Hand-over after the visit to the crop-sprayer builder.

They build multirotors for spraying and field survey, and want a complete propulsion module for each arm: electric motor, controller, position light and folding propeller in one unit, ready to fit. They will take 4,000 a year. Today their fitters wire up separate parts, and washing kills the electronics.

What they need:

- Thrust: 2.5 kg in steady hover, and 62 N for seconds, on no more than 1,050 W.
- Supply: their six-cell battery (24 V class, 22.2 V nominal, 26 V at most). Throttle by PWM or CAN.
- Arm: woven carbon tube, 25 mm outside (24.8 to 25.2 as delivered), 23 mm inside, 329 mm long. No holes or glue in it. The module must not turn on the tube under a 4 N m twist.
- Leads run inside the tube and end at its far end in an XT60 and a five-way JST GH plug.
- Propeller disc no wider than 650 mm. The blades fold by hand to lie along the arm, and must not swing under their own weight.
- Height no more than 85 mm overall. Mass no more than 450 g with leads and propeller, without the tube.
- Electronics proof against washing jets (IPX6). Air from -20 to 45 °C.
- A white light facing outward, away from the aircraft.
- Their nozzle bracket bolts on underneath: two M3 threads in line with the arm, 14 mm apart, and two more 28.5 mm apart across it, 14 mm nearer the tube.
- Their workshop must be able to change the electronics without unsoldering the motor.

Works cost should stay under 80 euros. They compare us with bought-in separate parts, so price matters as much as mass.

## Design

### What 62 N asks of disc and motor

Peak thrust on limited power sets the propeller. The ideal power is T^1.5 / √(2ρA). For 62 N on a 585 mm disc (0.269 m²) it is 602 W. With 0.77 for the blades and 0.75 for motor and controller, both assumed, the battery gives about 1,040 W. At 45 °C thinner air makes it about 1,090 W.

At 4,600 rpm (482 rad/s) the shaft needs 1.63 N m, or 785 W; hover needs 0.67 N m. A winding of 280 rpm/V gives 0.034 N m/A, so the peak takes 48 A. Its back-voltage is 16.4 V, which leaves 5.8 V of the nominal 22.2 V.

### Keeping it under 85 mm

| Choice | Taken | Alternative | Why it loses |
|---|---|---|---|
| Propeller | 585 mm | 450 mm | 782 W ideal, about 1,350 W drawn |
| | | 650 mm | for equal thrust torque grows with diameter: 11 % more current, 23 % more copper heat in this stator; the peak at 45 °C reopens the choice |
| Motor | direct drive, stator 60 x 9.1 | stator 40 mm across | equal torque needs a 20.5 mm stack; the module becomes 88 mm high |
| Controller | under the motor, level with the tube | box between tube and motor | 31 clamp + 22 box + 49 motor and hub = 102 mm |
| Tube joint | split socket in the pod | separate aluminium clamp | twice the nylon's density, and one more joint |
| Blades | moulded | laid-up carbon | perhaps 15 minutes' handwork each, at 40 euros an hour: 20 of the 80 euros |

The layout follows. The tube enters a pod at z = 15.6, the controller lies in line with it, and the motor stands on the pod's deck. The hinge screws' tips are highest, at 76.6 mm.

### The motor and its lift path

The rotor turns outside the stator. At 1.63 N m the air gap carries 32 kPa (torque / radius / gap area), and 13 kPa in hover, which moving air can cool. Air enters by louvres in the pod's flanks, rises through the open stator base, and leaves by 18 vents in the rotor cap, driven by six vanes. The louvres run down to the deck and drain it.

There are 24 slots and 28 magnets. Sheet of 0.2 mm would cut eddy losses to a third, but needs 46 laminations where 0.35 mm needs 26. The cost aim decides for 0.35.

Two 696 bearings stand 12 mm apart between centres. Lift pulls the shaft up; a washer and screw at its lower end push the lower bearing against a shoulder in the base. That bearing sees 62 N plus about 20 N of preload, less than a fifth of a 696's static load rating. The upper outer ring slides on a wave washer.

The rotor's steel ring is pressed on the aluminium cap with 0.06 mm. From 20 down to -20 °C the cap shrinks 0.03 mm more than the ring, so half the grip remains. Teeth on the cap space the magnets and take their torque.

### Blades that pull with 870 N

A 29.5 g blade with its centre of mass at 127 mm pulls 0.0295 x 0.127 x 482² = 870 N. It hangs on a stainless sleeve that enters both hub plates, so no thread carries shear. The root bears 870 / (5.96 x 6.85) = 21 MPa on the sleeve.

Beside the hole 13.2 x 6.85 mm of nylon remains: 10 MPa from the pull. I estimate 2.6 N m of bending from lift. If all of it reached the hole it would add 25 MPa. That makes 35, against about 100 for damp glass-filled nylon; its life under repeated load is to be tested. Such load may halve that 100, and a broken root throws the blade. These sums leave out the notch: the edge of a pin-loaded hole takes about three times the mean pull, so at least 30 + 25 = 55 MPa, above the halved 100. A thicker or wider root must be worked out before release. A root 4.85 thick would save 2 mm of height, but the same sum comes to 41 + 50 = 91.

The hinge screws tighten on the sleeves, not on the roots. An O-ring under each root presses it between plastic washers with an estimated 60 N. Drag is 60 x 2 faces x 0.3 x 5.3 mm = 0.19 N m, against 0.03 N m from a hanging blade's weight.

Posts between the plates stop the fold at 92 degrees back and 95 forward, so both blades can lie on the same side. At 92 degrees the trailing edge passes more than 1 mm from the rotor's rim.

### Gripping carbon with nylon

The socket is bored 25.2 and slit on both sides. Its inner end, which the slits don't reach, is bored 25.3, since at 25.2 it would leave the largest tube no play. Closing on a 24.8 tube takes 0.63 mm of each 1.2 mm slit. Four M3 screws get 0.3 N m above their lock nuts' running torque, about 385 N each (torque / 0.26 / 3 mm). Friction is 0.2 x 2 x 1,540 N x 12.5 mm = 7.7 N m, less what bending the lugs absorbs; I count on 6 on the smallest tube. More torque would grip better at first, but warm nylon creeps.

The same creep is why steel limiters carry the motor screws' force through the pod.

### Keeping jets out and heat moving

Only the controller's room is sealed. The motor stays open, with varnished windings. The room has these openings:

- Cover: silicone gasket, 1.4 high in a 1.1 groove.
- Tube: a split grommet, its 1.2 flange pinched to 1.0 by the tube's end.
- Motor leads: a potted plug on an O-ring, in a collar 1 mm above the deck.
- Motor screws: sealing washers.
- Lens and limiters: bonded.

The six MOSFETs lie under the board, on a pad squeezed to 1.15 mm against the finned aluminium cover. If they lose 8 W in hover and the pad conducts 3 W/mK, it costs 8 x 0.00115 / (3 x 0.00018) = 17 K. The fins hang in the propeller's wash.

### Eight moulds, the rest from bar and sheet

| Piece | Material | Process |
|---|---|---|
| Pod | PA6-GF30 | injection moulded, bored, slit |
| Blades | PA6-GF30 | injection moulded, one mould for each direction of rotation |
| Motor plug | PBT-GF30 | injection moulded |
| Lens | PC | injection moulded |
| Gasket, grommet | silicone | rubber moulded |
| Cover | aluminium A380 | die cast, tapped, coated |
| Stator base, rotor cap | 6061-T6 | turned, milled, anodised |
| Hub plates | 6061-T6 | milled, anodised |
| Rotor ring | mild steel S235 | turned from tube, plated, painted |
| Shaft | stainless 420 | turned, hardened, ground |
| Sleeves, limiters | stainless 303 | turned |
| Bearing spacer | 6061-T6 | turned |
| Laminations | M270-35A | stamped |
| Thermal pad | filled silicone | die cut |
| Friction washers | PET | die cut |
| Controller and light boards | FR4 | etched, reflowed |

At 4,000 a year the moulds pay for the shapes with ribs, fins and twist. They ask for draft: 1 degree in the pod, 3.5 in the casting. The round metal parts need true bearing and press seats, so they are turned. Bearings, magnets, O-rings, screws, connectors and electronic components are bought.

### Leads, assembly and a controller that unplugs

Two power leads and a five-core signal lead (PWM, two grounds, CAN high and low) are soldered to the board. About 20 mm runs free to the grommet, which is their strain relief. Both end plugs pass the pod's 19 x 10 port, so the grommet must be split.

1. Build the motor, with its plug, and the propeller.
2. Fit inserts, limiters, light board and lens in the pod.
3. Screw the motor down from inside.
4. Pass the plugs out through the port, plug in the lamp, and close the cover, which brings the board onto the motor's plug.
5. Screw on the propeller through the upper plate's window.
6. Close the grommet round the leads, push the tube home, measure each lock nut's running torque and tighten the clamp to 0.3 N m above it.

To change the controller, take off the tube and grommet, then the cover. The motor unplugs as the cover comes away.

### Check against the hand-over note

| Target | Verdict |
|---|---|
| 2.5 kg hover, 62 N peak | to be tested |
| 1,050 W | to be tested; 1,040 W calculated leaves almost nothing, and 1,090 W at 45 °C is a miss: a larger disc, with the longer stator it needs, must be worked out; it costs mass |
| 24 V class battery | met: 40 V MOSFETs and 35 V capacitors against 26 V |
| PWM or CAN | wired for both; to be tested |
| Tube 24.8 to 25.2, no holes or glue | no holes or glue: met; a 25.2 tube has 0.1 mm of play in the unslit inner end; its push through the slit part, bored 25.2, is to be tested |
| 4 N m twist | to be tested; about 6 expected when freshly tightened on the smallest tube; if warm creep takes a third of that, it is down to 4, and the screws need springs under their heads |
| Leads and plugs in the tube | met: both plugs lie within a 19 mm circle in the 23 mm bore, at its far end |
| Disc 650 mm | met: 585 |
| Folding along the arm | met: 92 and 95 degrees |
| Blades stay put | to be tested; drag about six times the weight's moment |
| Height 85 mm | met: 76.6 |
| Mass 450 g | budget 381 g (419 with 38 g of tube); my sum by groups is nearer 406; to be weighed |
| IPX6 | to be tested |
| -20 to 45 °C | rotor fit keeps 0.03 mm at -20 °C, if its two diameters together stray by less; hot clamp, and winding and MOSFET temperatures at 45 °C, to be tested |
| Outward light | direction met: the lens faces away from the tube; the white LEDs aren't in the model yet and must be chosen |
| Nozzle threads | met: four M3, 4.5 deep |
| Electronics change | met, though the tube must come off |
| 80 euros | not costed; served by moulded blades and pod, the cast cover and 0.35 sheet; parts and work must be priced at 4,000 a year and compared with bought-in separate parts |

Weak spots: the clamp depends on careful tightening, because lock nuts differ in running torque. A module that turns can bring the aircraft down, so each nut's running torque is measured before the 0.3 N m is added, and again whenever the tube goes back. The module has no fuse and relies on the controller's current limit. A shorted MOSFET escapes that limit and can start a fire. Protection against that is missed: the red lead needs a fuse at its XT60. The type must still be worked out. It has to carry 49 A for seconds, and more from a low battery, since a fuse that opens in flight stops the arm; it has to break the battery's short-circuit current at 26 V, and pass the pod's 19 x 10 port. The blade drawn is for anticlockwise rotors only. Half the arms turn clockwise and take its mirror image, whose mould is made with the others.

The model that follows has neither the fuse, nor the larger disc with its longer stator, nor the stronger blade root. All three hold up its release.

design.py (build123d, millimetres) builds the pieces and their assembly, and ends with product, the parts list, where each made piece names the folder of its shop programs. Its other words: bodies: what moves as one, the first standing still; joins: how the copies of a body hold; joints: a tree, each at 0 in the pose drawn; holds_by: the pair that keeps a setting, or hand, or load; flexible: thin and springy; stops: copies that meet at the end of a range; cables: drawn only; order: each copy with the way it comes from, and how far; show: about six seconds of the product at work; stands: false if it is held, hung or bolted down; mounted: what a wall, door or bench holds; part_of: the larger machine; in_place: wound, tied or threaded where it sits; carries: the load of its use; yearly: how many are made in a year; spec: the ratings, loads, sizes and flows of such a product; drives: what moves each axis; tools: tool points with their payload. Part 1 of 2:

FILE: design.py
"""Propulsion arm module: a 6009 outrunner on a sealed controller pod, a 25 mm tube clamp and a 585 mm folding propeller."""

import functools
import math

from build123d import *


# Arm tube: stock carbon tube 25 x 23
TUBE_D, TUBE_BORE, TUBE_LENGTH = 25, 23, 329
TUBE_Z = 15.6
TUBE_STOP, TUBE_Y = 42, 43  # the socket's shoulder and the tube's end, with the grommet's flange between them

# Pod: a leaning cone, hollowed to a V from the front, over the controller's box
POD_TOP, POD_FOOT, POD_R, WALL, DRAFT = 34, 8, 33.3, 2, 1
HULL_TAPER, HULL_LEAN, BOWL_TAPER, RIM_EDGE = 2.6, 4, 6, 0.4
FACET_ANGLE, FACET_Z, FACET_LEAN = 36, 32.5, 2.4
KEEL = [(4, 0), (6, 4.5), (9.8, 5.5)]
ARCH = [(11, 10), (22.6, 23.8), (34, 31.5)]
ARCH_WALL = 2.8
BOX_PLAN = [(8, -27.8), (18.5, -17.3), (18.5, 34)]
ROOM_PLAN = [(7, -25.3), (16, -16.3), (16, 31.5)]
CEILING, DECK = 21.5, 24
COVER_SCREWS = [(side * 18, y) for y in (-16.5, 18) for side in (1, -1)]
BOSS_R = 4
CHEEK, CHEEK_R = (12.5, -23), 3
CHEEK_CORE, CHEEK_CORE_R = (13, -23.6), 1.3
FLANK_RIBS, FLANK_RIB_X, FLANK_RIB_T = (-4.5, 4.5), 20.4, 1.6
LOUVRES, LOUVRE_X, LOUVRE_R = [(-14, -4), (-2, 7), (9, 18.5)], 23, 30.6
DRAINS, DRAIN_X = [(-11.5, -6), (-2, 3), (9, 13)], 19.3  # each louvre runs on down to the deck, so that no rain stands there
NECK = [(24, 18.3, 15), (31, 18, 14.9), (37, 16.8, 14.7), (43, 15.1, 14.5)]  # y, half width, half height

# Clamp: the socket takes a standard 25 mm arm tube, 24.8 to 25.2
SOCKET_Y, MOUTH_Y, SOCKET_R, SOCKET_BORE = 48, 75, 14.4, 25.2
INNER_BORE, INNER_Y = 25.3, 49  # the slits don't reach the inner end, which leaves the largest tube some play
COLLAR_R, COLLAR_T, CLAMP_EDGE = TUBE_Z, 2.5, 0.5
RIB_PITCH, RIB_T = 3.3, 1.6
CLAMP_X, CLAMP_YS = 17, (54, 68)
CLAMP_SCREWS = [(side * CLAMP_X, y) for y in CLAMP_YS for side in (1, -1)]
LUG_R, LUG_H, LUG_ROOT, WEB_H, SLIT = 4.1, 8, 1.4, 2.8, 1.2
CLAMP_SEAT, CLAMP_NUT_SEAT = TUBE_Z + 4.6, TUBE_Z - 3
CLAMP_HOLE, CLAMP_HEAD_BORE = 3.4, 6  # the head has more play than the shank
SAW_D, SAW_X = 32, 27.5
CHAMBER_W, CHAMBER_H, CHAMBER_Y, BULKHEAD_Y = 24.2, 22.4, 36.5, 34

# Lamp
LAMP_Z, LENS_W, LENS_H, LENS_R, LENS_PROUD, LENS_WALL = 14.6, 20.4, 9, 3.4, 0.5, 1.2
LAMP_Y, LAMP_BOARD_T, LENS_GLUE = -27.2, 0.8, 0.15
GATE_NOTCH_R = 1.6  # the lens is gated on the back of its rim, and the vestige stands in a notch of the light board
FLUTES, FLUTE_STEP, FLUTE_ROW, FLUTE_R, FLUTE_DEPTH = 6, 4.4, 2.2, 3, 0.2
LAMP_LEAD_X, LOOP_Z = -3, CEILING - 0.7
CLIP_Y, CLIP_GAP, CLIP_T, CLIP_L, CLIP_H = -6, 1.5, 1, 4, 2  # two ribs on the ceiling pinch the lamp's flat lead

# The three leads in the tube: a port that passes their plugs, and a split grommet behind it
LEAD_D, LEAD_PITCH = 3, 6
PORT_W, PORT_H, PORT_R, PORT_Z = 19, 10, 2, 15
GROMMET_L, GROMMET_FLANGE, GROMMET_SQUEEZE = 3.5, 1.2, 0.3

# The motor's plug: three 3.5 mm bullet sockets, potted in a housing that floats on an O-ring in the deck
PHASE_Y, PHASE_LEAD_D = -21.5, 2
BULLET_D, BULLET_PIN, BULLET_COLLAR, BULLET_SOCKET_D, BULLET_SOCKET_L, BULLET_RIM_D, BULLET_RIM_T, BULLET_CUP = 3.5, 7.5, 1.5, 4.5, 13, 5.3, 0.6, 3.5
PHASES = [(k * LEAD_PITCH, PHASE_Y) for k in (-1, 0, 1)]
NOSE_R, NOSE_Z, NOSE_FLOAT, HOOD_R, HOOD_Z, WELL_R, HEEL_W, POTTING_H = 3.1, 21.7, 0.15, 4.9, 25.1, 2.9, 10, 1.8
GLAND_CORD, GLAND_GAP, GLAND_H, GLAND_TOP, GLAND_R = 1.5, 1.15, 2.1, 25, 6.5

# Cover and heat sink
COVER_T = 2.5
COVER_HOLE, COVER_FLOAT = 3.1, 0.3  # the bullet connectors place the controller, and the screws follow
GASKET_OFFSET, GASKET_W, GASKET_H, GROOVE_W, GROOVE_DEPTH = 0.75, 1, 1.4, 1.5, 1.1
FINS = [(3.3, -27, 32, 0), (7.4, -21, 32, 2.5), (11.4, -14, 18, 3.2)]  # x, from y, to y, z of the tip
FIN_T, FIN_ROOT, CAST_DRAFT = 2.2, 0.5, 3.5
NOZZLE_HOLES = [(0, -3), (0, 11), (-14.25, 25), (14.25, 25)]  # nozzle mount: two M3 at 14, two M3 at 28.5
FOOT_D, NOZZLE_THREAD, NOZZLE_DRILL = 6.4, 4.5, 5.8

# Controller
PCB_T, FET_T, PAD_T, PAD_SQUEEZE = 1.6, 1, 1.5, 0.35
PCB_Z = POD_FOOT + PAD_T - PAD_SQUEEZE + FET_T
PCB_TOP, PCB_PLAY = PCB_Z + PCB_T, 0.5
PCB_SCREWS, PCB_BOSS_D, PCB_THREAD, PCB_DRILL = [(0, -16.6), (-11.4, 8.8), (11.4, 8.8)], 4.8, 4.2, 5.4
BRIDGES, HIGH_Y, LOW_Y = (-9.4, 0, 9.4), 1.8, -6.2
POWER_HOLE_Y, LEAD_HOLE, SIGNAL_HOLE_Y, LAMP_SOCKET = 17.8, 2.5, 18.6, (-5.9, -17)
CAN_D, CAN_L, CAN_PITCH, CAN_LIFT, CAN_FOOT = 8, 16, 3.5, 1.1, (8.1, 3.6)  # bulk capacitors, lying over the drivers
LEAD_Z = PCB_TOP + LEAD_D / 2
BULLET_SOCKET_Z = PCB_TOP + BULLET_COLLAR + 0.4
WELL_Z = BULLET_SOCKET_Z + BULLET_SOCKET_L - BULLET_RIM_T
PLUG_Y, SIGNAL_RISE, SPARE_R, SPARE_TURNS = TUBE_Y + TUBE_LENGTH - 17, 6.5, 8.5, 5  # the leads are 420 long, and their spare length lies coiled in the tube

# Stator: 60 x 9, 24 slots
STATOR_D, STATOR_BORE, YOKE_D, SLOTS = 60, 41, 45, 24
SHEET_T, SHEETS, STATOR_Z = 0.35, 26, 35.4
TOOTH_W, SHOE_T, SLOT_MOUTH, KEY_W, KEY_H = 2.8, 0.9, 1.8, 4, 1.2
STACK = SHEETS * SHEET_T
COAT_T, COIL_R0, COIL_R1, END_TURN = 0.15, 22.9, 28.4, 2.2

# Stator base and bearings 696
BASE_Z, BASE_TOP, SPOKE_TOP = 28, 44.5, 34
MOTOR_PCD, MOTOR_BOSS_R, MOTOR_SEAT, SEAL_T = 32, 5.9, 25.5, 1  # motor mount: four M4 on 32
LIMITER_D, LIMITER_BORE, LIMITER_EDGE, LIMITER_FLANGE_D, LIMITER_FLANGE_T = 5.6, 4.2, 0.2, 7.5, 0.8
LIMITER_L, SEAL_Z = BASE_Z - MOTOR_SEAT, MOTOR_SEAT - LIMITER_FLANGE_T
SPIGOT_D, SPIGOT_H, SKIRT_D, LEDGE_D, LEDGE_T = 20, 1.5, 40, 43.2, 1.2
HOUSING_D, RIM_BORE, SPOKE_W, SHOULDER_D = 19, 38, 7.4, 13
MOTOR_SCREWS = [(MOTOR_PCD / 2 * math.cos(math.radians(a)), MOTOR_PCD / 2 * math.sin(math.radians(a))) for a in range(45, 360, 90)]
BEARING_D, BEARING_W, SHAFT_D, RING_SEAT_D = 15, 5, 6, 8.4
SPACER_D = SHOULDER_D - 0.6  # the base's bore centres it for the shaft
SPACER_CONE = (SPACER_D - RING_SEAT_D) / 2
WAVE_D, WAVE_BORE, WAVE_T, WAVE_H = 14.6, 11.2, 0.2, 0.9  # the preload washer, 1.4 high when free
SHAFT_PLAY, SHAFT_PRESS = 0.01, 0.02  # it slides through the bearings, and is tight in the cap
CAP_SEAT_D = SHAFT_D - SHAFT_PLAY - SHAFT_PRESS
SHAFT_END, BUSH_EDGE = BASE_Z + 0.2, 0.3
BEARING_PRESS, BEARING_SLIP = 0.006, 0.02  # the lower outer ring is fast, and the upper one slides
SHAFT_TAPS = {"top": (4, 0.7, 5.2, 7), "bottom": (3, 0.5, 6.5, 8)}  # thread, pitch, tapped, drilled

# Bell
BELL_D, RING_BORE, RING_Z, RING_H, RING_EDGE = 67, 64.6, 34.6, 12, 0.3
POLES, MAGNET_T, MAGNET_W, MAGNET_H = 28, 1.9, 5.6, 10
COMB_H, NOTCH_W, RING_PRESS = 3, MAGNET_W + 0.1, 0.06  # the cap's spigot runs on as teeth between the magnets, and is still tight at -30 C
CAP_Z, CAP_TOP, LID_T, CAP_EDGE, CAP_BORE = 45, 52, 1.2, 0.8, 62.6
VENTS, VENT_Z, VENT_H, VENT_CUTTER, VENT_PATH, VENT_SWING = 18, 47, 3.8, 10, 35.2, 1.1
VANES, VANE_T, VANE_Z, CAP_HUB_D, CAP_BOSS_D, NOSE_H = 6, 1.6, 48.3, 24, 12, 0.6
POCKET_R = 3.1
SEAT_D, SEAT_Z = 23, 54
HUB_PCD, PILOT_D, PILOT_H, PILOT_DEPTH = 18, 8, 1.8, 1.9  # propeller mount: two M3 on 18 and a pilot
ROTOR_ANGLE = 3

# Hub
HINGE_X, LOWER_T, HUB_GAP, UPPER_T, FLANGE_T = 31, 6.3, 7.5, 4, 1.8
LOWER_TOP = SEAT_Z + LOWER_T
UPPER_Z = LOWER_TOP + HUB_GAP
UPPER_PLAN = [(5.4, 6.2), (10.5, 8.2), (23, 8.2), (35.8, 4.2)]
UPPER_FLANGE = [(5.4, 7), (10.5, 9), (23, 9), (31, 10.2), (38.3, 5.5)]
LOWER_FLANGE = [(8.7, 11.5), (12.5, 9.6), (31, 10.2), (38.3, 5.5)]
LOWER_STEP = [(8.7, 11.5), (13.5, 7.5), (26, 7.5), (31, 8.8), (37, 4.8)]
LOWER_PLAN = [(8.7, 11.5), (13.5, 7.5), (29, 7.5), (36, 4.6)]
POST_X0, POST_X1, POST_W, POST_BEVEL = 12.2, 20.6, 18, 8
PLATE_R, STEP_Z = 2.5, 2.3
WINDOW_L, WINDOW_W, WINDOW_STEP, WINDOW_LEDGE = 27.5, 9.2, 1.2, 0.6
DISH_X, DISH_W, DISH_R, DISH_DEPTH = 20.5, 10, 3.2, 2.4
HUB_HEAD, CENTRE_HEAD, HINGE_HEAD, HEAD_BORE, M3_HOLE = 3.1, 2.6, 2.6, 6, 3.2
RELIEF_X, RELIEF_L, RELIEF_W, RELIEF_DEPTH = 19.5, 12, 10, 4
SLEEVE_D, SLEEVE_BORE, SLEEVE_SINK = 6, 3.1, 1.4
WASHER_D, WASHER_T, ROOT_PLAY = 14.4, 0.25, 0.15  # the play is twice what the damp root swells
DRAG_BORE, DRAG_CORD, DRAG_SQUEEZE, DRAG_GROOVE_W = 9, 1.5, 0.3, 2  # an O-ring under each root presses with about 60 N, for a drag of 0.2 N m
DRAG_R, DRAG_DEPTH = (DRAG_BORE + DRAG_CORD) / 2, DRAG_CORD - DRAG_SQUEEZE - ROOT_PLAY

# Blade, from its hinge; z = 0 is the middle of the root
ROOT_R, ROOT_T = 9.7, HUB_GAP - 2 * WASHER_T - ROOT_PLAY
ROOT_FLAT, ROOT_BLEND = 11, 8  # the flat underside ends in a radius
SHOULDER = (4, 9)  # where the flats that meet the post begin and end
TONGUE = [(0, 8.8), (31.5, 3.4)]
CAMBER, TRAILING_T = 0.05, 0.85  # the trailing edge is no thinner than the mould fills
SHANK = [  # x; leading edge y, z; trailing edge y, z; thickness; that of the trailing edge
    (1, 9.3, 0, -9.3, 0, 8.4, 6.4),
    (9, 10.7, 0.1, -11.1, -0.2, 8.4, 6.4),
    (14, 11.8, 0.7, -12.7, -2.1, 7, 4.4),
    (20, 12.6, 1.3, -14.9, -4.8, 4.6, 1.7),
    (28.5, 13.3, 1.5, -18.8, -7.8, 3.3, TRAILING_T),
    (35, 13.8, 1.5, -23.8, -10.8, 3.3, TRAILING_T),
    (41, 14, 1.5, -31.8, -15.2, 3.3, TRAILING_T),
]
WING = [
    SHANK[-1],
    (80, 13.6, 1.1, -28.8, -10.4, 3.1, TRAILING_T),
    (120, 12.8, 0.4, -25.9, -8.1, 2.8, TRAILING_T),
    (160, 11.9, -0.6, -22.9, -7.1, 2.5, TRAILING_T),
    (200, 10.8, -1.8, -20, -6.8, 2.2, TRAILING_T),
    (243, 9.6, -3.1, -17, -6.9, 1.8, TRAILING_T),
]
TIP = [WING[-1], (261, 4.4, -4.4, -15.8, -7, 1.3, TRAILING_T)]
BLADE_Z = UPPER_Z - WASHER_T - ROOT_T / 2
BLADE_PULL, BLADE_LIFT, ROOT_MOMENT = 870, 31, 2.6  # N, N and N m at full speed, with the blade coned up by its lift
FOLD = [-92, 95]  # the trailing shoulder, then the leading one against the post

BELOW = (Align.CENTER, Align.CENTER, Align.MAX)
ABOVE = (Align.CENTER, Align.CENTER, Align.MIN)
HULL = Location((0, 0, POD_TOP), (HULL_LEAN, 0, 0))


def tan(degrees):
    return math.tan(math.radians(degrees))


def level(z):
    return Plane.XY.offset(z)


def across(y, z=TUBE_Z):
    """A plane square to the tube, looking along +y."""
    return Plane((0, y, z), x_dir=(1, 0, 0), z_dir=(0, 1, 0))


def both_sides(points):
    """An outline from its right half."""
    return [*points, *[(-x, y) for x, y in reversed(points)]]


def all_round(points):
    """An outline from the quarter that runs from the y axis to the x axis."""
    return both_sides([*[(x, -y) for x, y in points], *reversed(points)])


def rounded(points, radius):
    with BuildSketch() as outline:
        Polygon(*points, align=None)
        fillet(outline.vertices(), radius)
    return outline.sketch


# ---------------------------------------------------------------- pod


def hull_cone(grow=0):
    above, below = 6, 44
    with BuildPart() as cone:
        with Locations(HULL):
            with Locations((0, 0, above)):
                Cone(POD_R + grow - below * tan(HULL_TAPER), POD_R + grow + above * tan(HULL_TAPER), above + below, align=BELOW)
    return cone.part


def hull_vee(lift=0):
    """The hull as seen from the front, run along the tube."""
    with BuildPart() as vee:
        with BuildSketch(Plane.XZ.shift_origin((0, 0, lift))):
            with BuildLine():
                Polyline((0, 0), *KEEL, ARCH[0])
                ThreePointArc(*ARCH)
                Polyline(ARCH[-1], (ARCH[-1][0], POD_TOP + 6), (0, POD_TOP + 6), (0, 0))
            make_face()
            mirror(about=Plane.YZ)
        extrude(amount=40, both=True)
    return vee.part


def bowl(inset=0):
    """The room under the motor; with an inset it reaches into the walls."""
    with BuildPart() as room:
        with Locations((0, 0, POD_TOP + 2)):
            r, depth = POD_R - WALL + inset + 2 * tan(BOWL_TAPER), POD_TOP + 2 - DECK + inset
            Cone(r - depth * tan(BOWL_TAPER), r, depth, align=BELOW)
        add(hull_vee(ARCH_WALL - 1.4 * inset), mode=Mode.INTERSECT)
    return room.part


def room_plan(grow=0):
    """The controller's room, which the screw bosses narrow."""
    with BuildSketch() as plan:
        add(rounded(both_sides(ROOM_PLAN), 3))
        with Locations(*COVER_SCREWS):
            Circle(BOSS_R + 0.4, mode=Mode.SUBTRACT)
        fillet([v for v in plan.vertices() if any(abs(math.dist((v.X, v.Y), p) - BOSS_R - 0.4) < 0.01 for p in COVER_SCREWS) and abs(v.X) > 14.2], 1.5)
        if grow:
            offset(amount=grow)
    return plan.sketch


def cover_plan(grow=0):
    with BuildSketch() as plan:
        add(rounded(both_sides(BOX_PLAN), 5))
        if grow:
            offset(amount=grow)
    return plan.sketch


def phase_outline(radius):
    """An oval round the three bullet connectors."""
    with BuildSketch() as outline:
        with Locations((0, PHASE_Y)):
            SlotCenterToCenter(2 * LEAD_PITCH, 2 * radius)
    return outline.sketch


def socket_core():
    """All that opens toward the tube, as moulded: its seat with draft and stock, the grommet's chamber and the leads' port."""
    r = SOCKET_BORE / 2
    with BuildPart() as core:
        with BuildSketch(across(TUBE_STOP)):
            SlotOverall(CHAMBER_W, CHAMBER_H)
        extrude(amount=BULKHEAD_Y - TUBE_STOP, taper=DRAFT)
        with Locations((0, CHAMBER_Y, PORT_Z - PORT_H / 2)):
            Box(CHAMBER_W, 5, 10, align=(Align.CENTER, Align.MAX, Align.MAX), mode=Mode.SUBTRACT)
        with BuildSketch(level(TUBE_Z)):
            Polygon((0, TUBE_STOP), (r - 0.4, TUBE_STOP), (r - 0.08, MOUTH_Y - 0.7), (r + 0.6, MOUTH_Y), (r + 0.6, MOUTH_Y + 2), (0, MOUTH_Y + 2), align=None)
        revolve(axis=Axis((0, 0, TUBE_Z), (0, 1, 0)))
        with BuildSketch(across(BULKHEAD_Y, PORT_Z)):
            RectangleRounded(PORT_W, PORT_H, PORT_R)
        extrude(amount=-3)
    return core.part


def lamp_core():
    """The lens's pocket and the hole for the lamp's lead."""
    with BuildPart() as core:
        with BuildSketch(across(LAMP_Y, LAMP_Z)):
            RectangleRounded(LENS_W + 2 * LENS_GLUE, LENS_H + 2 * LENS_GLUE, LENS_R + LENS_GLUE)
        extrude(amount=-7, taper=-DRAFT)
        with BuildSketch(across(LAMP_Y, LAMP_Z)):
            SlotOverall(12, 4)
        extrude(amount=2.4)
    return core.part


def plug_seat(grow=0):
    """The hole in the deck for the motor's plug, with the O-ring's gland above it."""
    with BuildPart() as seat:
        extrude(level(CEILING) * phase_outline(NOSE_R + NOSE_FLOAT + grow), GLAND_TOP - CEILING)
        extrude(level(GLAND_TOP) * phase_outline(NOSE_R + GLAND_GAP + grow), -GLAND_H)
        with BuildSketch(level(GLAND_TOP)):
            add(phase_outline(NOSE_R + GLAND_GAP + 0.3 + grow))
        extrude(amount=-0.5, taper=31)
    return seat.part


def controller_room():
    with BuildPart() as room:
        extrude(level(POD_FOOT) * room_plan(), CEILING - POD_FOOT, taper=DRAFT)
    return room.part


def clamp_lugs():
    """A pair of lugs above the slit, as one bar through the socket."""
    with BuildPart() as lugs:
        with BuildSketch():
            SlotCenterToCenter(2 * CLAMP_X, 2 * LUG_R)
        extrude(amount=LUG_H, taper=DRAFT)
        fillet(lugs.faces().sort_by(Axis.Z)[-1].edges(), CLAMP_EDGE)
    return lugs.part


def clamp_socket():
    """The socket with its lugs, which blend into its wall, since the screws bend them there."""
    with BuildPart() as socket:
        with BuildSketch(across(SOCKET_Y)):
            Circle(SOCKET_R)
        extrude(amount=MOUTH_Y - SOCKET_Y)
        split(bisect_by=level(TUBE_Z))
        with Locations(*[(0, y, TUBE_Z) for y in CLAMP_YS]):
            add(clamp_lugs())
        fillet(socket.edges(Select.NEW).filter_by_position(Axis.Z, TUBE_Z + SLIT, TUBE_Z + SOCKET_R), LUG_ROOT)
        mirror(about=level(TUBE_Z))
    return socket.part


@functools.cache
def pod_body():
    """The pod's outside."""
    with BuildPart() as body:
        # hull, with the upper part of the box inside the same cone
        add(hull_vee())
        extrude(level(POD_FOOT) * cover_plan(), DECK - POD_FOOT, taper=-DRAFT)
        add(hull_cone(), mode=Mode.INTERSECT)
        split(bisect_by=level(POD_TOP), keep=Keep.BOTTOM)
        chamfer(body.faces().sort_by(Axis.Z)[-1].edges(), RIM_EDGE)
        # a flat on each side of the nose runs out under the rim
        drop = POD_TOP - FACET_Z - POD_R * tan(HULL_LEAN) * math.cos(math.radians(FACET_ANGLE))
        for angle in (FACET_ANGLE, -FACET_ANGLE):
            with Locations(HULL * Rot(0, 0, angle) * Pos(0, drop * tan(HULL_TAPER) - POD_R, -drop) * Rot(HULL_TAPER + FACET_LEAN, 0, 0)):
                Box(POD_R, 5, POD_TOP, align=(Align.CENTER, Align.MAX, Align.MAX), mode=Mode.SUBTRACT)
        extrude(level(POD_FOOT) * cover_plan(), TUBE_Z - POD_FOOT, taper=-DRAFT)
        # neck
        for y, half_w, half_h in [*NECK, (SOCKET_Y, SOCKET_R, SOCKET_R)]:
            with BuildSketch(across(y)):
                Ellipse(half_w, half_h)
        loft()
        # the cover's place, behind the nose
        with BuildSketch(level(POD_FOOT)) as place:
            add(cover_plan(COVER_FLOAT))
            with Locations((0, CHEEK[1] - 2)):
                Rectangle(50, BOX_PLAN[-1][1] + COVER_FLOAT - CHEEK[1] + 2, align=(Align.CENTER, Align.MIN))
        extrude(amount=-POD_FOOT - 1, taper=-DRAFT, mode=Mode.SUBTRACT)
        # screw bosses, cheeks and ribs on the flanks
        with BuildSketch(level(POD_FOOT)):
            with Locations(*COVER_SCREWS):
                Circle(BOSS_R)
        extrude(amount=DECK - POD_FOOT, taper=-DRAFT)
        with BuildSketch(level(POD_FOOT)):
            with Locations(*both_sides([CHEEK])):
                Circle(CHEEK_R)
            with Locations(*both_sides([(FLANK_RIB_X - 1.5, y) for y in FLANK_RIBS])):
                RectangleRounded(3, FLANK_RIB_T, 0.5)
        extrude(amount=DECK - 1 - POD_FOOT, taper=-DRAFT / 2)
        # socket with its collar and ribs
        add(clamp_socket())
        with BuildSketch(across(MOUTH_Y)):
            Circle(COLLAR_R)
        extrude(amount=-COLLAR_T)
        fillet(body.faces().sort_by(Axis.Y)[-1].edges(), CLAMP_EDGE)
        for k in range(-3, 4):
            x, start = k * RIB_PITCH, SOCKET_Y if abs(k) == 3 else POD_R - 3
            high = math.sqrt((COLLAR_R - 0.2) ** 2 - x * x)
            with BuildSketch(Plane.XZ.offset(-start)):
                foot, lean = TUBE_Z + high - 3.5, RIB_T / 2 * x / high
                Polygon((x - RIB_T / 2 - 0.2, foot), (x + RIB_T / 2 + 0.2, foot), (x + RIB_T / 2, TUBE_Z + high - lean), (x - RIB_T / 2, TUBE_Z + high + lean), align=None)
            extrude(amount=start - MOUTH_Y + 1)
        # a web along each slit joins the lugs
        for way in (1, -1):
            with BuildSketch(level(TUBE_Z)):
                with Locations((0, sum(CLAMP_YS) / 2)):
                    Rectangle(2 * (CLAMP_X + LUG_R - 0.8), CLAMP_YS[1] - CLAMP_YS[0])
            extrude(amount=way * WEB_H, taper=DRAFT)
    return body.part


@functools.cache
def pod_moulding():
    with BuildPart() as pod:
        add(pod_body())
        add(bowl(), mode=Mode.SUBTRACT)
        # air inlets under the arch, which drain the deck too
        with BuildSketch(level(DECK - 5)):
            for x, openings in ((LOUVRE_X, LOUVRES), (DRAIN_X, DRAINS)):
                for y0, y1 in openings:
                    with Locations(*both_sides([((x + POD_R) / 2, (y0 + y1) / 2)])):
                        Rectangle(POD_R - x, y1 - y0)
            Circle(LOUVRE_R, mode=Mode.INTERSECT)
        extrude(amount=POD_TOP - DECK + 5, mode=Mode.SUBTRACT)
        # four hollow bosses carry the motor and centre its pilot
        with BuildSketch(level(DECK)):
            with Locations(*MOTOR_SCREWS):
                Circle(MOTOR_BOSS_R)
        extrude(amount=BASE_Z - DECK, taper=DRAFT)
        # a collar lifts the motor plug's seat above the deck
        extrude(level(DECK) * phase_outline(GLAND_R), GLAND_TOP - DECK)
        add([controller_room(), plug_seat()], mode=Mode.SUBTRACT)
        with Locations(*[(side * (CLIP_GAP + CLIP_T) / 2, CLIP_Y, CEILING) for side in (1, -1)]):
            Box(CLIP_T, CLIP_L, CLIP_H, align=BELOW)
        with Locations(*[(x, y, POD_FOOT) for x, y in MOTOR_SCREWS]):
            Cone(4.05, 3.9, MOTOR_SEAT - POD_FOOT, align=ABOVE, mode=Mode.SUBTRACT)
            Cylinder(LIMITER_D / 2 + 0.1, BASE_Z - POD_FOOT, align=ABOVE, mode=Mode.SUBTRACT)
        # holes for the M2.5 inserts, cored on up the bosses
        with Locations(*[(x, y, POD_FOOT) for x, y in COVER_SCREWS]):
            Cylinder(1.75, 5, align=ABOVE, mode=Mode.SUBTRACT)
            Cone(1.65, 1.5, CEILING - POD_FOOT, align=ABOVE, mode=Mode.SUBTRACT)
        # the nose's corners are cored from below, outside the gasket, where they hold no water
        with Locations(*[(x, y, POD_FOOT) for x, y in both_sides([CHEEK_CORE])]):
            Cone(CHEEK_CORE_R, CHEEK_CORE_R - 0.15, CEILING - POD_FOOT, align=ABOVE, mode=Mode.SUBTRACT)
        add([socket_core(), lamp_core()], mode=Mode.SUBTRACT)
        # clamp screws: heads sunk above, nuts below
        with Locations(*[(x, y, TUBE_Z) for x, y in CLAMP_SCREWS]):
            Cylinder(CLAMP_HOLE / 2, 2 * LUG_H, mode=Mode.SUBTRACT)
        with Locations(*[(x, y, CLAMP_SEAT) for x, y in CLAMP_SCREWS]):
            Cone(CLAMP_HEAD_BORE / 2, CLAMP_HEAD_BORE / 2 + 5 * tan(DRAFT), 5, align=ABOVE, mode=Mode.SUBTRACT)
        with BuildSketch(level(CLAMP_NUT_SEAT)):
            with Locations(*CLAMP_SCREWS):
                RegularPolygon(2.8, 6, major_radius=False, rotation=30)
        extrude(amount=-LUG_H, taper=-DRAFT / 2, mode=Mode.SUBTRACT)
    return pod.part


def make_pod():
    """The moulding, bored for the tube and slit on both sides by a saw."""
    with BuildPart() as pod:
        add(pod_moulding())
        with BuildSketch(across(TUBE_STOP)):
            Circle(SOCKET_BORE / 2)
        extrude(amount=MOUTH_Y - TUBE_STOP, mode=Mode.SUBTRACT)
        with BuildSketch(across(TUBE_STOP)):
            Circle(INNER_BORE / 2)
        extrude(amount=INNER_Y - TUBE_STOP, mode=Mode.SUBTRACT)
        with BuildSketch(level(TUBE_Z)):
            with Locations(*both_sides([(SAW_X, CLAMP_YS[0] + SAW_D / 2)])):
                SlotCenterToCenter(SAW_D, SAW_D, rotation=90)
        extrude(amount=SLIT / 2, both=True, mode=Mode.SUBTRACT)
    return pod.part


def gasket_plan(width):
    with BuildSketch() as ring:
        add(room_plan(GASKET_OFFSET + width / 2))
        add(room_plan(GASKET_OFFSET - width / 2), mode=Mode.SUBTRACT)
    return ring.sketch


def drilled(thread, pitch, tapped, depth):
    """A blind tapped hole down from z = 0, with the drill's point."""
    r = (thread - pitch) / 2
    with BuildPart() as hole:
        with BuildSketch(Plane.XZ):
            Polygon((0, 0), (0, -depth - r / tan(70)), (r, -depth), (r, -tapped), (thread / 2, -tapped), (thread / 2, 0), align=None)
        revolve()
    return hole.part


@functools.cache
def cover_casting():
    base = POD_FOOT - COVER_T
    with BuildPart() as cover:
        with BuildSketch(level(POD_FOOT)):
            add(cover_plan())
        extrude(amount=-COVER_T, taper=CAST_DRAFT)
        with Locations(*[(x, y, POD_FOOT) for x, y in COVER_SCREWS]):
            Cone(BOSS_R - COVER_T * tan(CAST_DRAFT), BOSS_R, COVER_T, align=BELOW)
        # the keel and the lower fins beside it
        for x, y0, y1, tip in FINS:
            with BuildSketch(level(base)):
                with Locations(*both_sides([(x, (y0 + y1) / 2)])):
                    SlotOverall(y1 - y0, FIN_T, rotation=90)
            extrude(amount=tip - base, taper=CAST_DRAFT)
        underside = cover.faces().filter_by_position(Axis.Z, base - 0.01, base + 0.01).sort_by(SortBy.AREA)[-1]
        fillet([edge for root in underside.inner_wires() for edge in root.edges()], FIN_ROOT)
        with Locations(*[(x, y, base) for x, y in NOZZLE_HOLES]):
            Cone(FOOT_D / 2 - base * tan(CAST_DRAFT), FOOT_D / 2, base, align=BELOW)
        # posts for the board, backed from below
        with Locations(*[(x, y, base) for x, y in PCB_SCREWS]):
            Cone(FOOT_D / 2 - 0.6, FOOT_D / 2 - 0.4, base - FINS[1][3], align=BELOW)
        with Locations(*[(x, y, POD_FOOT) for x, y in PCB_SCREWS]):
            Cone(PCB_BOSS_D / 2 + 0.2, PCB_BOSS_D / 2, PCB_Z - POD_FOOT, align=ABOVE)
        extrude(level(POD_FOOT) * gasket_plan(GROOVE_W), -GROOVE_DEPTH, mode=Mode.SUBTRACT)
    return cover.part


def make_cover():
    with BuildPart() as cover:
        add(cover_casting())
        with Locations(*[(x, y, POD_FOOT) for x, y in COVER_SCREWS]):
            Cylinder(COVER_HOLE / 2, COVER_T, align=BELOW, mode=Mode.SUBTRACT)
        with Locations(*[(x, y, PCB_Z) for x, y in PCB_SCREWS]):
            add(drilled(2, 0.4, PCB_THREAD, PCB_DRILL), mode=Mode.SUBTRACT)
        with Locations(*[Location((x, y, 0), (180, 0, 0)) for x, y in NOZZLE_HOLES]):
            add(drilled(3, 0.5, NOZZLE_THREAD, NOZZLE_DRILL), mode=Mode.SUBTRACT)
    return cover.part


def make_gasket():
    with BuildPart() as gasket:
        extrude(gasket_plan(GASKET_W), GASKET_H)
    return gasket.part


def make_grommet():
    """One of two like halves, which close round the leads; z = 0 lies on the socket's shoulder."""
    with BuildPart() as grommet:
        with BuildSketch():
            SlotOverall(CHAMBER_W + 2 * GROMMET_SQUEEZE, CHAMBER_H + 2 * GROMMET_SQUEEZE)
        extrude(amount=-GROMMET_L)
        chamfer(grommet.edges().group_by(Axis.Z)[0], 0.8)
        Cylinder(TUBE_D / 2, GROMMET_FLANGE, align=ABOVE)
        with GridLocations(LEAD_PITCH, 0, 3, 1):
            Hole((LEAD_D - GROMMET_SQUEEZE) / 2)
        split(bisect_by=Plane.XZ, keep=Keep.BOTTOM)
    return grommet.part


def lens_hollow():
    with BuildPart() as hollow:
        with BuildSketch(across(LAMP_Y - LAMP_BOARD_T, LAMP_Z)):
            RectangleRounded(LENS_W - 2 * LENS_WALL, LENS_H - 2 * LENS_WALL, LENS_R - LENS_WALL)
        extrude(amount=-6, taper=DRAFT)
        add(hull_cone(0.2 - LENS_WALL), mode=Mode.INTERSECT)
    return hollow.part


def make_lens():
    """Drawn where it sits in the nose, since its face is part of the hull's cone."""
    back = across(LAMP_Y - LAMP_BOARD_T, LAMP_Z)
    with BuildPart() as panel:
        with BuildSketch(back):
            RectangleRounded(LENS_W - 2.8, LENS_H - 2.2, LENS_R - 1.3)
        extrude(amount=-6, taper=DRAFT)
        add(hull_cone(LENS_PROUD), mode=Mode.INTERSECT)
        # upright flutes and two level grooves spread the light
        face = POD_R + LENS_PROUD - FLUTE_DEPTH
        depth = POD_TOP - LAMP_Z - POD_R * tan(HULL_LEAN)
        for k in range(FLUTES):
            with Locations(HULL * Rot(0, 0, (k - (FLUTES - 1) / 2) * FLUTE_STEP) * Pos(0, -face - FLUTE_R, 0) * Rot(HULL_TAPER, 0, 0) * Pos(0, 0, -depth)):
                Cylinder(FLUTE_R, 2 * LENS_H, mode=Mode.SUBTRACT)
        for down in (depth - FLUTE_ROW / 2, depth + FLUTE_ROW / 2):
            with Locations(HULL * Pos(0, 0, -down)):
                Torus(face + 0.4 - down * tan(HULL_TAPER), 0.5, mode=Mode.SUBTRACT)
    with BuildPart() as lens:
        with BuildSketch(back):
            RectangleRounded(LENS_W, LENS_H, LENS_R)
        extrude(amount=-6, taper=DRAFT / 2)
        add(hull_cone(0.1), mode=Mode.INTERSECT)
        add(panel.part)
        add(lens_hollow(), mode=Mode.SUBTRACT)
    return lens.part


def make_light_board():
    with BuildPart() as board:
        with BuildSketch():
            RectangleRounded(LENS_W - 0.3, LENS_H - 0.3, LENS_R - 0.15)
            with GridLocations(LENS_W, 0, 2, 1):
                Circle(GATE_NOTCH_R, mode=Mode.SUBTRACT)
        extrude(amount=LAMP_BOARD_T)
    return board.part


def make_controller_board():
    with BuildPart() as board:
        with BuildSketch():
            add(room_plan(-PCB_PLAY))
            with Locations(*PCB_SCREWS):
                Circle(1.1, mode=Mode.SUBTRACT)
            with Locations(*both_sides([(LEAD_PITCH, POWER_HOLE_Y)]), *PHASES):
                Circle(LEAD_HOLE / 2, mode=Mode.SUBTRACT)
        extrude(amount=PCB_T)
    return board.part


def make_thermal_pad():
    with BuildPart() as pad:
        with BuildSketch():
            RectangleRounded(BRIDGES[-1] - BRIDGES[0] + 7, HIGH_Y - LOW_Y + 7, 1)
        extrude(amount=PAD_T)
    return pad.part


def make_limiter():
    """It takes a motor screw's clamping force, under which the warm nylon would creep."""
    with BuildPart() as limiter:
        Cylinder(LIMITER_D / 2, LIMITER_L, align=ABOVE)
        chamfer(limiter.edges().group_by(Axis.Z)[-1], LIMITER_EDGE)
        Cylinder(LIMITER_FLANGE_D / 2, LIMITER_FLANGE_T, align=BELOW)
        Hole(LIMITER_BORE / 2)
    return limiter.part


def make_tube():
    with BuildPart() as tube:
        with BuildSketch():
            Circle(TUBE_D / 2)
            Circle(TUBE_BORE / 2, mode=Mode.SUBTRACT)
        extrude(amount=TUBE_LENGTH)
    return tube.part


# ---------------------------------------------------------------- motor


def sector(r0, r1, count, web):
    """One of count openings between two radii, about the x axis, with webs between them and milled corners."""
    half = 180 / count
    with BuildSketch() as opening:
        Circle(r1)
        Circle(r0, mode=Mode.SUBTRACT)
        apex = web / 2 / math.sin(math.radians(half))
        Polygon((apex, 0), (apex + r1, -r1 * tan(half)), (apex + r1, r1 * tan(half)), align=None, mode=Mode.INTERSECT)
        fillet([v for v in opening.vertices() if abs(v.Y) > 0.1], POCKET_R)
    return opening.sketch


def base_window():
    return sector(SPIGOT_D / 2 + 0.1, RIM_BORE / 2 - 0.2, 4, SPOKE_W)


def base_profile():
    """The base's half section, as (radius, z), from its lower mouth round the outside and back through the bore."""
    foot, seat, c = BASE_Z - SPIGOT_H, STATOR_BORE / 2 - 0.02, 0.3
    outside = [(SPIGOT_D / 2 - c, foot), (SPIGOT_D / 2, foot + c), (SPIGOT_D / 2, BASE_Z), (SKIRT_D / 2, BASE_Z), (SKIRT_D / 2, STATOR_Z - LEDGE_T), (LEDGE_D / 2, STATOR_Z - LEDGE_T),
               (LEDGE_D / 2, STATOR_Z), (seat, STATOR_Z), (seat, BASE_TOP - c), (seat - c, BASE_TOP)]
    loose, tight, upper, lower = (BEARING_D + BEARING_SLIP) / 2, (BEARING_D - BEARING_PRESS) / 2, CAP_Z - BEARING_W - WAVE_H, BASE_Z + BEARING_W
    inside = [(loose + c, BASE_TOP), (loose, BASE_TOP - c), (loose, upper), (SHOULDER_D / 2, upper), (SHOULDER_D / 2, lower), (tight, lower), (tight, foot + c), (tight + c, foot)]
    return outside, inside


def make_stator_base():
    outside, inside = base_profile()
    with BuildPart() as base:
        with BuildSketch(Plane.XZ):
            Polygon(*outside, *inside, align=None)
        revolve()
        with BuildSketch(level(SPOKE_TOP)):
            Circle(RIM_BORE / 2)
            Circle(HOUSING_D / 2, mode=Mode.SUBTRACT)
        extrude(amount=BASE_TOP - SPOKE_TOP, mode=Mode.SUBTRACT)
        with BuildSketch(level(SPOKE_TOP)):
            with PolarLocations(0, 4):
                add(base_window())
        extrude(amount=BASE_Z - SPIGOT_H - SPOKE_TOP, mode=Mode.SUBTRACT)
        with Locations(*MOTOR_SCREWS):
            Hole(2)
        # keyway for the laminations' tab
        with BuildSketch(level(STATOR_Z)):
            with Locations((STATOR_BORE / 2, 0)):
                Rectangle(6, KEY_W + 0.2)
        extrude(amount=STACK + 1, mode=Mode.SUBTRACT)
    return base.part


def slot_outline():
    """A winding slot about the x axis, as (x, y, corner radius)."""
    half = 180 / SLOTS
    flank = lambda x: round(x * tan(half) - TOOTH_W / 2 / math.cos(math.radians(half)), 3)
    shoe = STATOR_D / 2 - SHOE_T
    side = [(YOKE_D / 2, flank(YOKE_D / 2), 0.5), (shoe - 0.5, flank(shoe - 0.5), 0.3), (shoe, SLOT_MOUTH / 2, 0.2), (STATOR_D / 2 + 0.6, SLOT_MOUTH / 2, 0.2)]
    return [*[(x, -y, r) for x, y, r in side], *reversed(side)]


def winding_slots(inset=0):
    with BuildSketch() as slot:
        Polygon(*[p[:2] for p in slot_outline()], align=None)
        for x, y, r in slot_outline()[:2] + slot_outline()[-2:]:
            fillet(slot.vertices().sort_by_distance((x, y, 0))[0], r)
        if inset:
            offset(amount=-inset)
    with BuildSketch() as slots:
        with PolarLocations(0, SLOTS, 180 / SLOTS):
            add(slot.sketch)
    return slots.sketch


def lamination_outline():
    with BuildSketch() as outline:
        Circle(STATOR_D / 2)
        Circle(STATOR_BORE / 2, mode=Mode.SUBTRACT)
        with Locations((STATOR_BORE / 2, 0)):
            Rectangle(2 * KEY_H, KEY_W)
        add(winding_slots(), mode=Mode.SUBTRACT)
    return outline.sketch


def make_lamination():
    with BuildPart() as lamination:
        extrude(lamination_outline(), SHEET_T)
    return lamination.part


def make_stack_coat():
    """Epoxy lines the slots and covers both ends of the stack, so that the wire touches no steel."""
    with BuildPart() as coat:
        with BuildSketch(level(-COAT_T)):
            Circle(STATOR_D / 2 - 0.1)
            Circle(LEDGE_D / 2 + 0.1, mode=Mode.SUBTRACT)
            add(winding_slots(COAT_T), mode=Mode.SUBTRACT)
        extrude(amount=STACK + 2 * COAT_T)
        extrude(lamination_outline(), STACK, mode=Mode.SUBTRACT)
    return coat.part


def make_coil():
    """Eight turns round one tooth; the 24 coils are joined in delta, which gives 280 rpm/V."""
    with BuildPart() as coil:
        for x in (COIL_R0, COIL_R1):
            with BuildSketch(Plane.YZ.offset(x)):
                RectangleRounded(2 * x * tan(180 / SLOTS) - 0.2, STACK + 2 * END_TURN, END_TURN + 0.3)
        loft()
        with Locations(((COIL_R0 + COIL_R1) / 2, 0, 0)):
            Box(COIL_R1 - COIL_R0, TOOTH_W + 2 * COAT_T + 0.04, STACK + 2 * COAT_T + 0.04, mode=Mode.SUBTRACT)
    return coil.part


def make_motor_plug():
    """Drawn where it sits: its hood lies under the stator base's skirt, and its heel on the deck's collar."""
    with BuildPart() as plug:
        extrude(level(HOOD_Z) * phase_outline(NOSE_R), NOSE_Z - HOOD_Z)
        chamfer(plug.edges().group_by(Axis.Z)[0], 0.4)
        with BuildSketch(level(HOOD_Z)):
            add(phase_outline(HOOD_R))
            with Locations((0, PHASE_Y)):
                RectangleRounded(HEEL_W, GLAND_R, 1, align=(Align.CENTER, Align.MIN))
        extrude(amount=BASE_Z - HOOD_Z, taper=DRAFT)
        with Locations(*[(x, y, NOSE_Z) for x, y in PHASES]):
            Cylinder(BULLET_SOCKET_D / 2 + 0.03, WELL_Z - NOSE_Z, align=ABOVE, mode=Mode.SUBTRACT)
        extrude(level(WELL_Z) * phase_outline(WELL_R), BASE_Z - WELL_Z, mode=Mode.SUBTRACT)
    return plug.part


def make_potting():
    """It buries the sockets' rims and the soldered joints, and grips the leads' sleeves."""
    with BuildPart() as potting:
        extrude(phase_outline(WELL_R), POTTING_H)
        with Locations(*PHASES):
            Cylinder(BULLET_RIM_D / 2, BULLET_RIM_T, align=ABOVE, mode=Mode.SUBTRACT)
            Hole(PHASE_LEAD_D / 2)
    return potting.part


def make_magnet():
    r = RING_BORE / 2 - 0.03
    with BuildPart() as magnet:
        with BuildSketch():
            Circle(r)
            Circle(r - MAGNET_T, mode=Mode.SUBTRACT)
            with Locations((r, 0)):
                Rectangle(4 * MAGNET_T, MAGNET_W, mode=Mode.INTERSECT)
        extrude(amount=-MAGNET_H)
    return magnet.part


def make_rotor_ring():
    with BuildPart() as ring:
        with BuildSketch():
            Circle(BELL_D / 2)
            Circle(RING_BORE / 2, mode=Mode.SUBTRACT)
        extrude(amount=RING_H)
        rims = ring.edges().filter_by(GeomType.CIRCLE).group_by(Axis.Z)
        chamfer([*rims[-1], rims[0].sort_by(SortBy.RADIUS)[-1]], RING_EDGE)
    return ring.part


def cap_pocket():
    return sector(CAP_HUB_D / 2, CAP_BORE / 2 - 0.2, VANES, VANE_T)


def cap_profile():
    """The cap's outside, as (radius, z), from its spigot up."""
    spigot, foot, rim, c = (RING_BORE + RING_PRESS) / 2, CAP_Z - COMB_H, RING_Z + RING_H, 0.3
    return [(spigot - c, foot), (spigot, foot + c), (spigot, rim), (BELL_D / 2, rim), (BELL_D / 2, CAP_TOP - CAP_EDGE), (BELL_D / 2 - CAP_EDGE, CAP_TOP),
            (SEAT_D / 2, CAP_TOP), (SEAT_D / 2, SEAT_Z - c), (SEAT_D / 2 - c, SEAT_Z)]


def make_rotor_cap():
    bore, foot = CAP_SEAT_D / 2, CAP_Z - COMB_H
    with BuildPart() as cap:
        with BuildSketch(Plane.XZ):
            Polygon((bore, foot), *cap_profile(), (bore + 0.3, SEAT_Z), (bore, SEAT_Z - 0.3), align=None)
        revolve()
        # the room over the windings; the nose bears on the bearing's inner ring
        with BuildSketch(Plane.XZ):
            Polygon((0, CAP_Z), (0, foot), (CAP_BORE / 2, foot), (CAP_BORE / 2, VANE_Z), (CAP_BOSS_D / 2, VANE_Z), (CAP_BOSS_D / 2, CAP_Z + NOSE_H),
                    (RING_SEAT_D / 2, CAP_Z + NOSE_H), (RING_SEAT_D / 2, CAP_Z), align=None)
        revolve(mode=Mode.SUBTRACT)
        # a notch spaces each magnet, and takes its torque
        with BuildSketch(level(CAP_Z)):
            with PolarLocations(CAP_BORE / 2, POLES):
                Rectangle(2 * MAGNET_T, NOTCH_W)
        extrude(amount=-COMB_H, mode=Mode.SUBTRACT)
        # pockets leave the fan's vanes
        with BuildSketch(level(VANE_Z)):
            with PolarLocations(0, VANES):
                add(cap_pocket())
        extrude(amount=CAP_TOP - LID_T - VANE_Z, mode=Mode.SUBTRACT)
        with BuildSketch(level(VENT_Z)):
            with PolarLocations(VENT_PATH, VENTS):
                SlotCenterToCenter(2 * VENT_PATH * tan(VENT_SWING), VENT_CUTTER, rotation=90)
        extrude(amount=VENT_H, mode=Mode.SUBTRACT)
        with PolarLocations(HUB_PCD / 2, 2):
            Hole(1.5)
    return cap.part


def shaft_profile(stock=0):
    """The shaft's outside, as (radius, z), from its lower end up, with stock for grinding."""
    r, top, c = (SHAFT_D - SHAFT_PLAY) / 2 + stock, SEAT_Z + PILOT_H, 0.3
    head = PILOT_D / 2 - 0.02 + stock
    return [(r - c - stock, SHAFT_END), (r, SHAFT_END + c + stock), (r, SEAT_Z), (head, SEAT_Z), (head, top - c - stock), (head - c - stock, top)]


def make_shaft():
    top = SEAT_Z + PILOT_H
    with BuildPart() as shaft:
        with BuildSketch(Plane.XZ):
            Polygon((0, SHAFT_END), *shaft_profile(), (0, top), align=None)
        revolve()
        with Locations((0, 0, top)):
            add(drilled(*SHAFT_TAPS["top"]), mode=Mode.SUBTRACT)
        with Locations(Location((0, 0, SHAFT_END), (180, 0, 0))):
            add(drilled(*SHAFT_TAPS["bottom"]), mode=Mode.SUBTRACT)
    return shaft.part


def bush(outside, bore, length, edge=0):
    with BuildPart() as ring:
        Cylinder(outside / 2, length, align=ABOVE)
        if edge:
            chamfer(ring.edges().filter_by(GeomType.CIRCLE), edge)
        Hole(bore / 2)
    return ring.part


def make_bearing_spacer():
    return bush(SPACER_D, SHAFT_D + 0.1, CAP_Z - BASE_Z - 2 * BEARING_W, SPACER_CONE)


# ---------------------------------------------------------------- hub


def plate_outline(quarter):
    return rounded(all_round(quarter), PLATE_R)


def hinge_places():
    return [(HINGE_X, 0), (-HINGE_X, 0)]


def post_face(y):
    """A point on the post's outer side, which falls back from its middle."""
    return POST_X1 - abs(y) * tan(POST_BEVEL), y


def post_outline():
    return rounded([(POST_X0, -POST_W / 2), *map(post_face, (-POST_W / 2, 0, POST_W / 2)), (POST_X0, POST_W / 2)], 0.8)


def relief_pocket():
    with BuildSketch() as pocket:
        with Locations((RELIEF_X, 0)):
            RectangleRounded(RELIEF_L, RELIEF_W, PLATE_R)
    return pocket.sketch

def make_lower_hub_plate():
    with BuildPart() as plate:
        extrude(plate_outline(LOWER_PLAN), STEP_Z)
        extrude(level(STEP_Z) * plate_outline(LOWER_STEP), LOWER_T - FLANGE_T - STEP_Z)
        extrude(level(LOWER_T) * plate_outline(LOWER_FLANGE), -FLANGE_T)
        # two posts bear the upper plate and end the blades' fold
        for outline, z, amount, mode in ((post_outline(), LOWER_T, HUB_GAP, Mode.ADD), (relief_pocket(), 0, RELIEF_DEPTH, Mode.SUBTRACT)):
            with BuildSketch(level(z)):
                with PolarLocations(0, 2):
                    add(outline)
            extrude(amount=amount, mode=mode)
        Cylinder(PILOT_D / 2, PILOT_DEPTH, align=ABOVE, mode=Mode.SUBTRACT)
        for places, hole, bore, depth in (([(0, 0)], 4.3, 8.2, CENTRE_HEAD), (both_sides([(HUB_PCD / 2, 0)]), M3_HOLE, HEAD_BORE, HUB_HEAD), (hinge_places(), M3_HOLE, SLEEVE_D, SLEEVE_SINK)):
            with Locations(*[(x, y, LOWER_T) for x, y in places]):
                Cylinder(hole / 2, LOWER_T, align=BELOW, mode=Mode.SUBTRACT)
                Cylinder(bore / 2, depth, align=BELOW, mode=Mode.SUBTRACT)
        # the hinge screws' heads are sunk below, and the drag rings' grooves lie above
        with Locations(*hinge_places()):
            Cylinder(HEAD_BORE / 2, HINGE_HEAD, align=ABOVE, mode=Mode.SUBTRACT)
        with BuildSketch(level(LOWER_T)):
            with Locations(*hinge_places()):
                Circle(DRAG_R + DRAG_GROOVE_W / 2)
                Circle(DRAG_R - DRAG_GROOVE_W / 2, mode=Mode.SUBTRACT)
        extrude(amount=-DRAG_DEPTH, mode=Mode.SUBTRACT)
    return plate.part


def dish_outline():
    with BuildSketch() as dish:
        with Locations((DISH_X, 0)):
            RectangleRounded(DISH_W, DISH_W, DISH_R)
    return dish.sketch


def make_upper_hub_plate():
    with BuildPart() as plate:
        extrude(plate_outline(UPPER_FLANGE), FLANGE_T)
        extrude(level(FLANGE_T) * plate_outline(UPPER_PLAN), UPPER_T - FLANGE_T)
        # a stepped window over the hub's screws, and a dish over each post, which takes the balancing putty
        for inset, depth in ((0, WINDOW_STEP), (WINDOW_LEDGE, UPPER_T)):
            with BuildSketch(level(UPPER_T)):
                SlotOverall(WINDOW_L - 2 * inset, WINDOW_W - 2 * inset)
            extrude(amount=-depth, mode=Mode.SUBTRACT)
        with BuildSketch(level(UPPER_T)):
            with PolarLocations(0, 2):
                add(dish_outline())
        extrude(amount=-DISH_DEPTH, mode=Mode.SUBTRACT)
        with Locations(*hinge_places()):
            Cylinder(M3_HOLE / 2, UPPER_T, align=ABOVE, mode=Mode.SUBTRACT)
            Cylinder(SLEEVE_D / 2, SLEEVE_SINK, align=ABOVE, mode=Mode.SUBTRACT)
    return plate.part


def make_hinge_sleeve():
    """It seats in both plates, so that the screw is tightened on metal and none of its force passes through the root."""
    return bush(SLEEVE_D - 0.04, SLEEVE_BORE, HUB_GAP + 2 * SLEEVE_SINK, BUSH_EDGE)


def make_friction_washer():
    return bush(WASHER_D, SLEEVE_D + 0.2, WASHER_T)


# ---------------------------------------------------------------- blade


def mean_line(row, u):
    """The middle of a blade section, from u = 0 at the leading edge to 1 at the trailing edge."""
    x, lead_y, lead_z, trail_y, trail_z = row[:5]
    chord = lead_y - trail_y
    camber = CAMBER * chord * min(1, x / SHANK[-1][0])
    return lead_y - u * chord, lead_z + u * (trail_z - lead_z) + 4 * camber * u * (1 - u)


def aerofoil(row):
    """A four-digit section, cut off square at the trailing edge."""
    points, steps, (thick, tail) = [], 8, row[5:]
    for k in range(-steps, steps + 1):
        u = (k / steps) ** 2
        half = 5 * (thick - 0.3 * tail) * (0.2969 * u**0.5 - 0.126 * u - 0.3516 * u**2 + 0.2843 * u**3 - 0.1036 * u**4) + tail / 2 * u
        y, z = mean_line(row, u)
        points.append(Vector(row[0], y, z + math.copysign(half, k)))
    return Wire([Edge.make_spline(points, parameters=list(range(len(points)))), Edge.make_line(points[-1], points[0])])


def root_outline():
    """Round behind the hinge, with a shoulder on each side that lies flat on the post at the end of the fold."""
    sides = []
    for fold in FOLD:
        way = math.copysign(1, fold)
        near, far = [(Vector(post_face(way * y)) - Vector(HINGE_X, 0)).rotate(Axis.Z, -fold) for y in SHOULDER]
        tangent = (near.normalized() * ROOT_R).rotate(Axis.Z, way * math.degrees(math.acos(ROOT_R / near.length)))
        sides.append([tangent, near, far, Vector(ROOT_FLAT - 0.5, way * (ROOT_R - 2))])
    with BuildSketch() as outline:
        with BuildLine():
            Polyline(*sides[0], *reversed(sides[1]))
            ThreePointArc(sides[1][0], (-ROOT_R, 0), sides[0][0])
        make_face()
    return outline.sketch


@functools.cache
def make_blade():
    with BuildPart() as blade:
        for rows in (SHANK, WING, TIP):
            loft([Face(aerofoil(row)) for row in rows])
        # the root, which runs out as a tongue
        for way in (1, -1):
            extrude(root_outline(), ROOT_T / 2 + 0.2, dir=(0, 0, way), taper=DRAFT)
        with BuildSketch(level(ROOT_T / 2 + 0.1)):
            add(rounded([*[(x, -y) for x, y in TONGUE], *reversed(TONGUE)], 1.5))
        extrude(amount=-ROOT_T / 2 - 1.5, taper=-10)
        # flat on both faces as far as the hub's plates reach
        split(bisect_by=level(ROOT_T / 2), keep=Keep.BOTTOM)
        with BuildSketch(Plane.XZ):
            with Locations((0, -ROOT_T / 2 - ROOT_BLEND)):
                SlotCenterToCenter(2 * ROOT_FLAT, 2 * ROOT_BLEND)
        extrude(amount=2 * ROOT_R, both=True, mode=Mode.SUBTRACT)
        Hole(SLEEVE_D / 2 + 0.08)
    return blade.part


# ---------------------------------------------------------------- bought parts


def make_screw(thread, length, head_d, head_h, key, button=False):
    with BuildPart() as screw:
        with BuildSketch(Plane.XZ):
            with BuildLine():
                top = (0.6 * key + 0.1, head_h) if button else (head_d / 2 - 0.3, head_h)
                edge = (head_d / 2, 0.3 if button else head_h - 0.3)
                Polyline(top, (0, head_h), (0, -length), (thread / 2 - 0.3, -length), (thread / 2, 0.3 - length), (thread / 2, 0), (head_d / 2, 0), edge)
                RadiusArc(edge, top, -0.6 * head_d if button else -0.5)
            make_face()
        revolve()
        with BuildSketch(level(head_h)):
            RegularPolygon(key / 2, 6, major_radius=False)
        extrude(amount=-0.55 * head_h, mode=Mode.SUBTRACT)
    return screw.part


def make_lock_nut(thread, flats, height, collar):
    corner, edge = flats / math.sqrt(3), 0.3
    with BuildPart() as nut:
        with BuildSketch(Plane.XZ):
            Polygon((thread / 2, 0), (flats / 2 - 0.05, 0), (corner + 0.1, edge), (corner + 0.1, height - edge), (flats / 2 - 0.15, height), (flats / 2 - 0.15, height + collar - 0.6),
                    (flats / 2 - 0.55, height + collar), (thread / 2, height + collar), align=None)
        revolve()
        with BuildSketch():
            RegularPolygon(flats / 2, 6, major_radius=False)
        extrude(amount=height + collar, mode=Mode.INTERSECT)
    return nut.part


def make_insert():
    with BuildPart() as insert:
        Cylinder(1.75, 4, align=BELOW)
        Hole(1.25)
    return insert.part


def make_mosfet():
    with BuildPart() as case:
        Box(5, 6, FET_T, align=BELOW)
    return case.part


def make_o_ring(bore, cord):
    with BuildPart() as ring:
        Torus((bore + cord) / 2, cord / 2)
    return ring.part


def make_plug_seal():
    """An O-ring, as it lies round the motor plug's nose."""
    r = NOSE_R + GLAND_GAP / 2
    with BuildPart() as seal:
        with BuildSketch(Plane.YZ):
            with Locations((PHASE_Y + r, 0)):
                Circle(GLAND_CORD / 2)
        sweep(path=phase_outline(r).wire())
    return seal.part


def make_wave_washer():
    """Three waves, at their working height."""
    rise = (WAVE_H - WAVE_T) / 2
    turns = [math.radians(10 * k) for k in range(36)]
    rims = [Edge.make_spline([(d / 2 * math.cos(a), d / 2 * math.sin(a), rise + rise * math.cos(3 * a)) for a in turns], periodic=True) for d in (WAVE_BORE, WAVE_D)]
    with BuildPart() as washer:
        extrude(Face.make_surface_from_curves(*rims), amount=WAVE_T, dir=(0, 0, 1))
    return washer.part


def make_signal_plug():
    """JST GH, five ways, along +y from its wires, with its latch on top."""
    with BuildPart() as plug:
        Box(7.5, 5.7, 2.6, align=(Align.CENTER, Align.MIN, Align.CENTER))
        with BuildSketch(Plane.YZ):
            Polygon((0, 2.85), (0, 2.25), (3.4, 1.85), (3.4, 1.3), (5.4, 1.3), (4.4, 2.35), align=None)
        extrude(amount=2, both=True)
    return plug.part


def make_lamp_plug():
    """JST SH, two ways, as it sits in its socket."""
    with BuildPart() as plug:
        with Locations((0, 0, 1.3)):
            Box(3.04, 2, 5, align=ABOVE)
        with Locations((0, 0, 5.1)):
            Box(4, 2.4, 1.2, align=ABOVE)
    return plug.part


def make_lamp_socket():
    """JST SH, two ways, top entry."""
    with BuildPart() as socket:
        Box(4, 2.9, 4.25, align=ABOVE)
        with Locations((0, 0, 1.3)):
            Box(3, 2, 3, align=ABOVE, mode=Mode.SUBTRACT)
    return socket.part


def make_bullet_plug():
    """Its tail is soldered in the board, whose top is z = 0."""
    with BuildPart() as plug:
        Cylinder(LEAD_HOLE / 2 - 0.05, PCB_T + 0.3, align=BELOW)
        Cylinder(2.1, BULLET_COLLAR, align=ABOVE)
        Cylinder(BULLET_D / 2, BULLET_COLLAR + BULLET_PIN, align=ABOVE)
        fillet(plug.edges().group_by(Axis.Z)[-1], 1.2)
    return plug.part
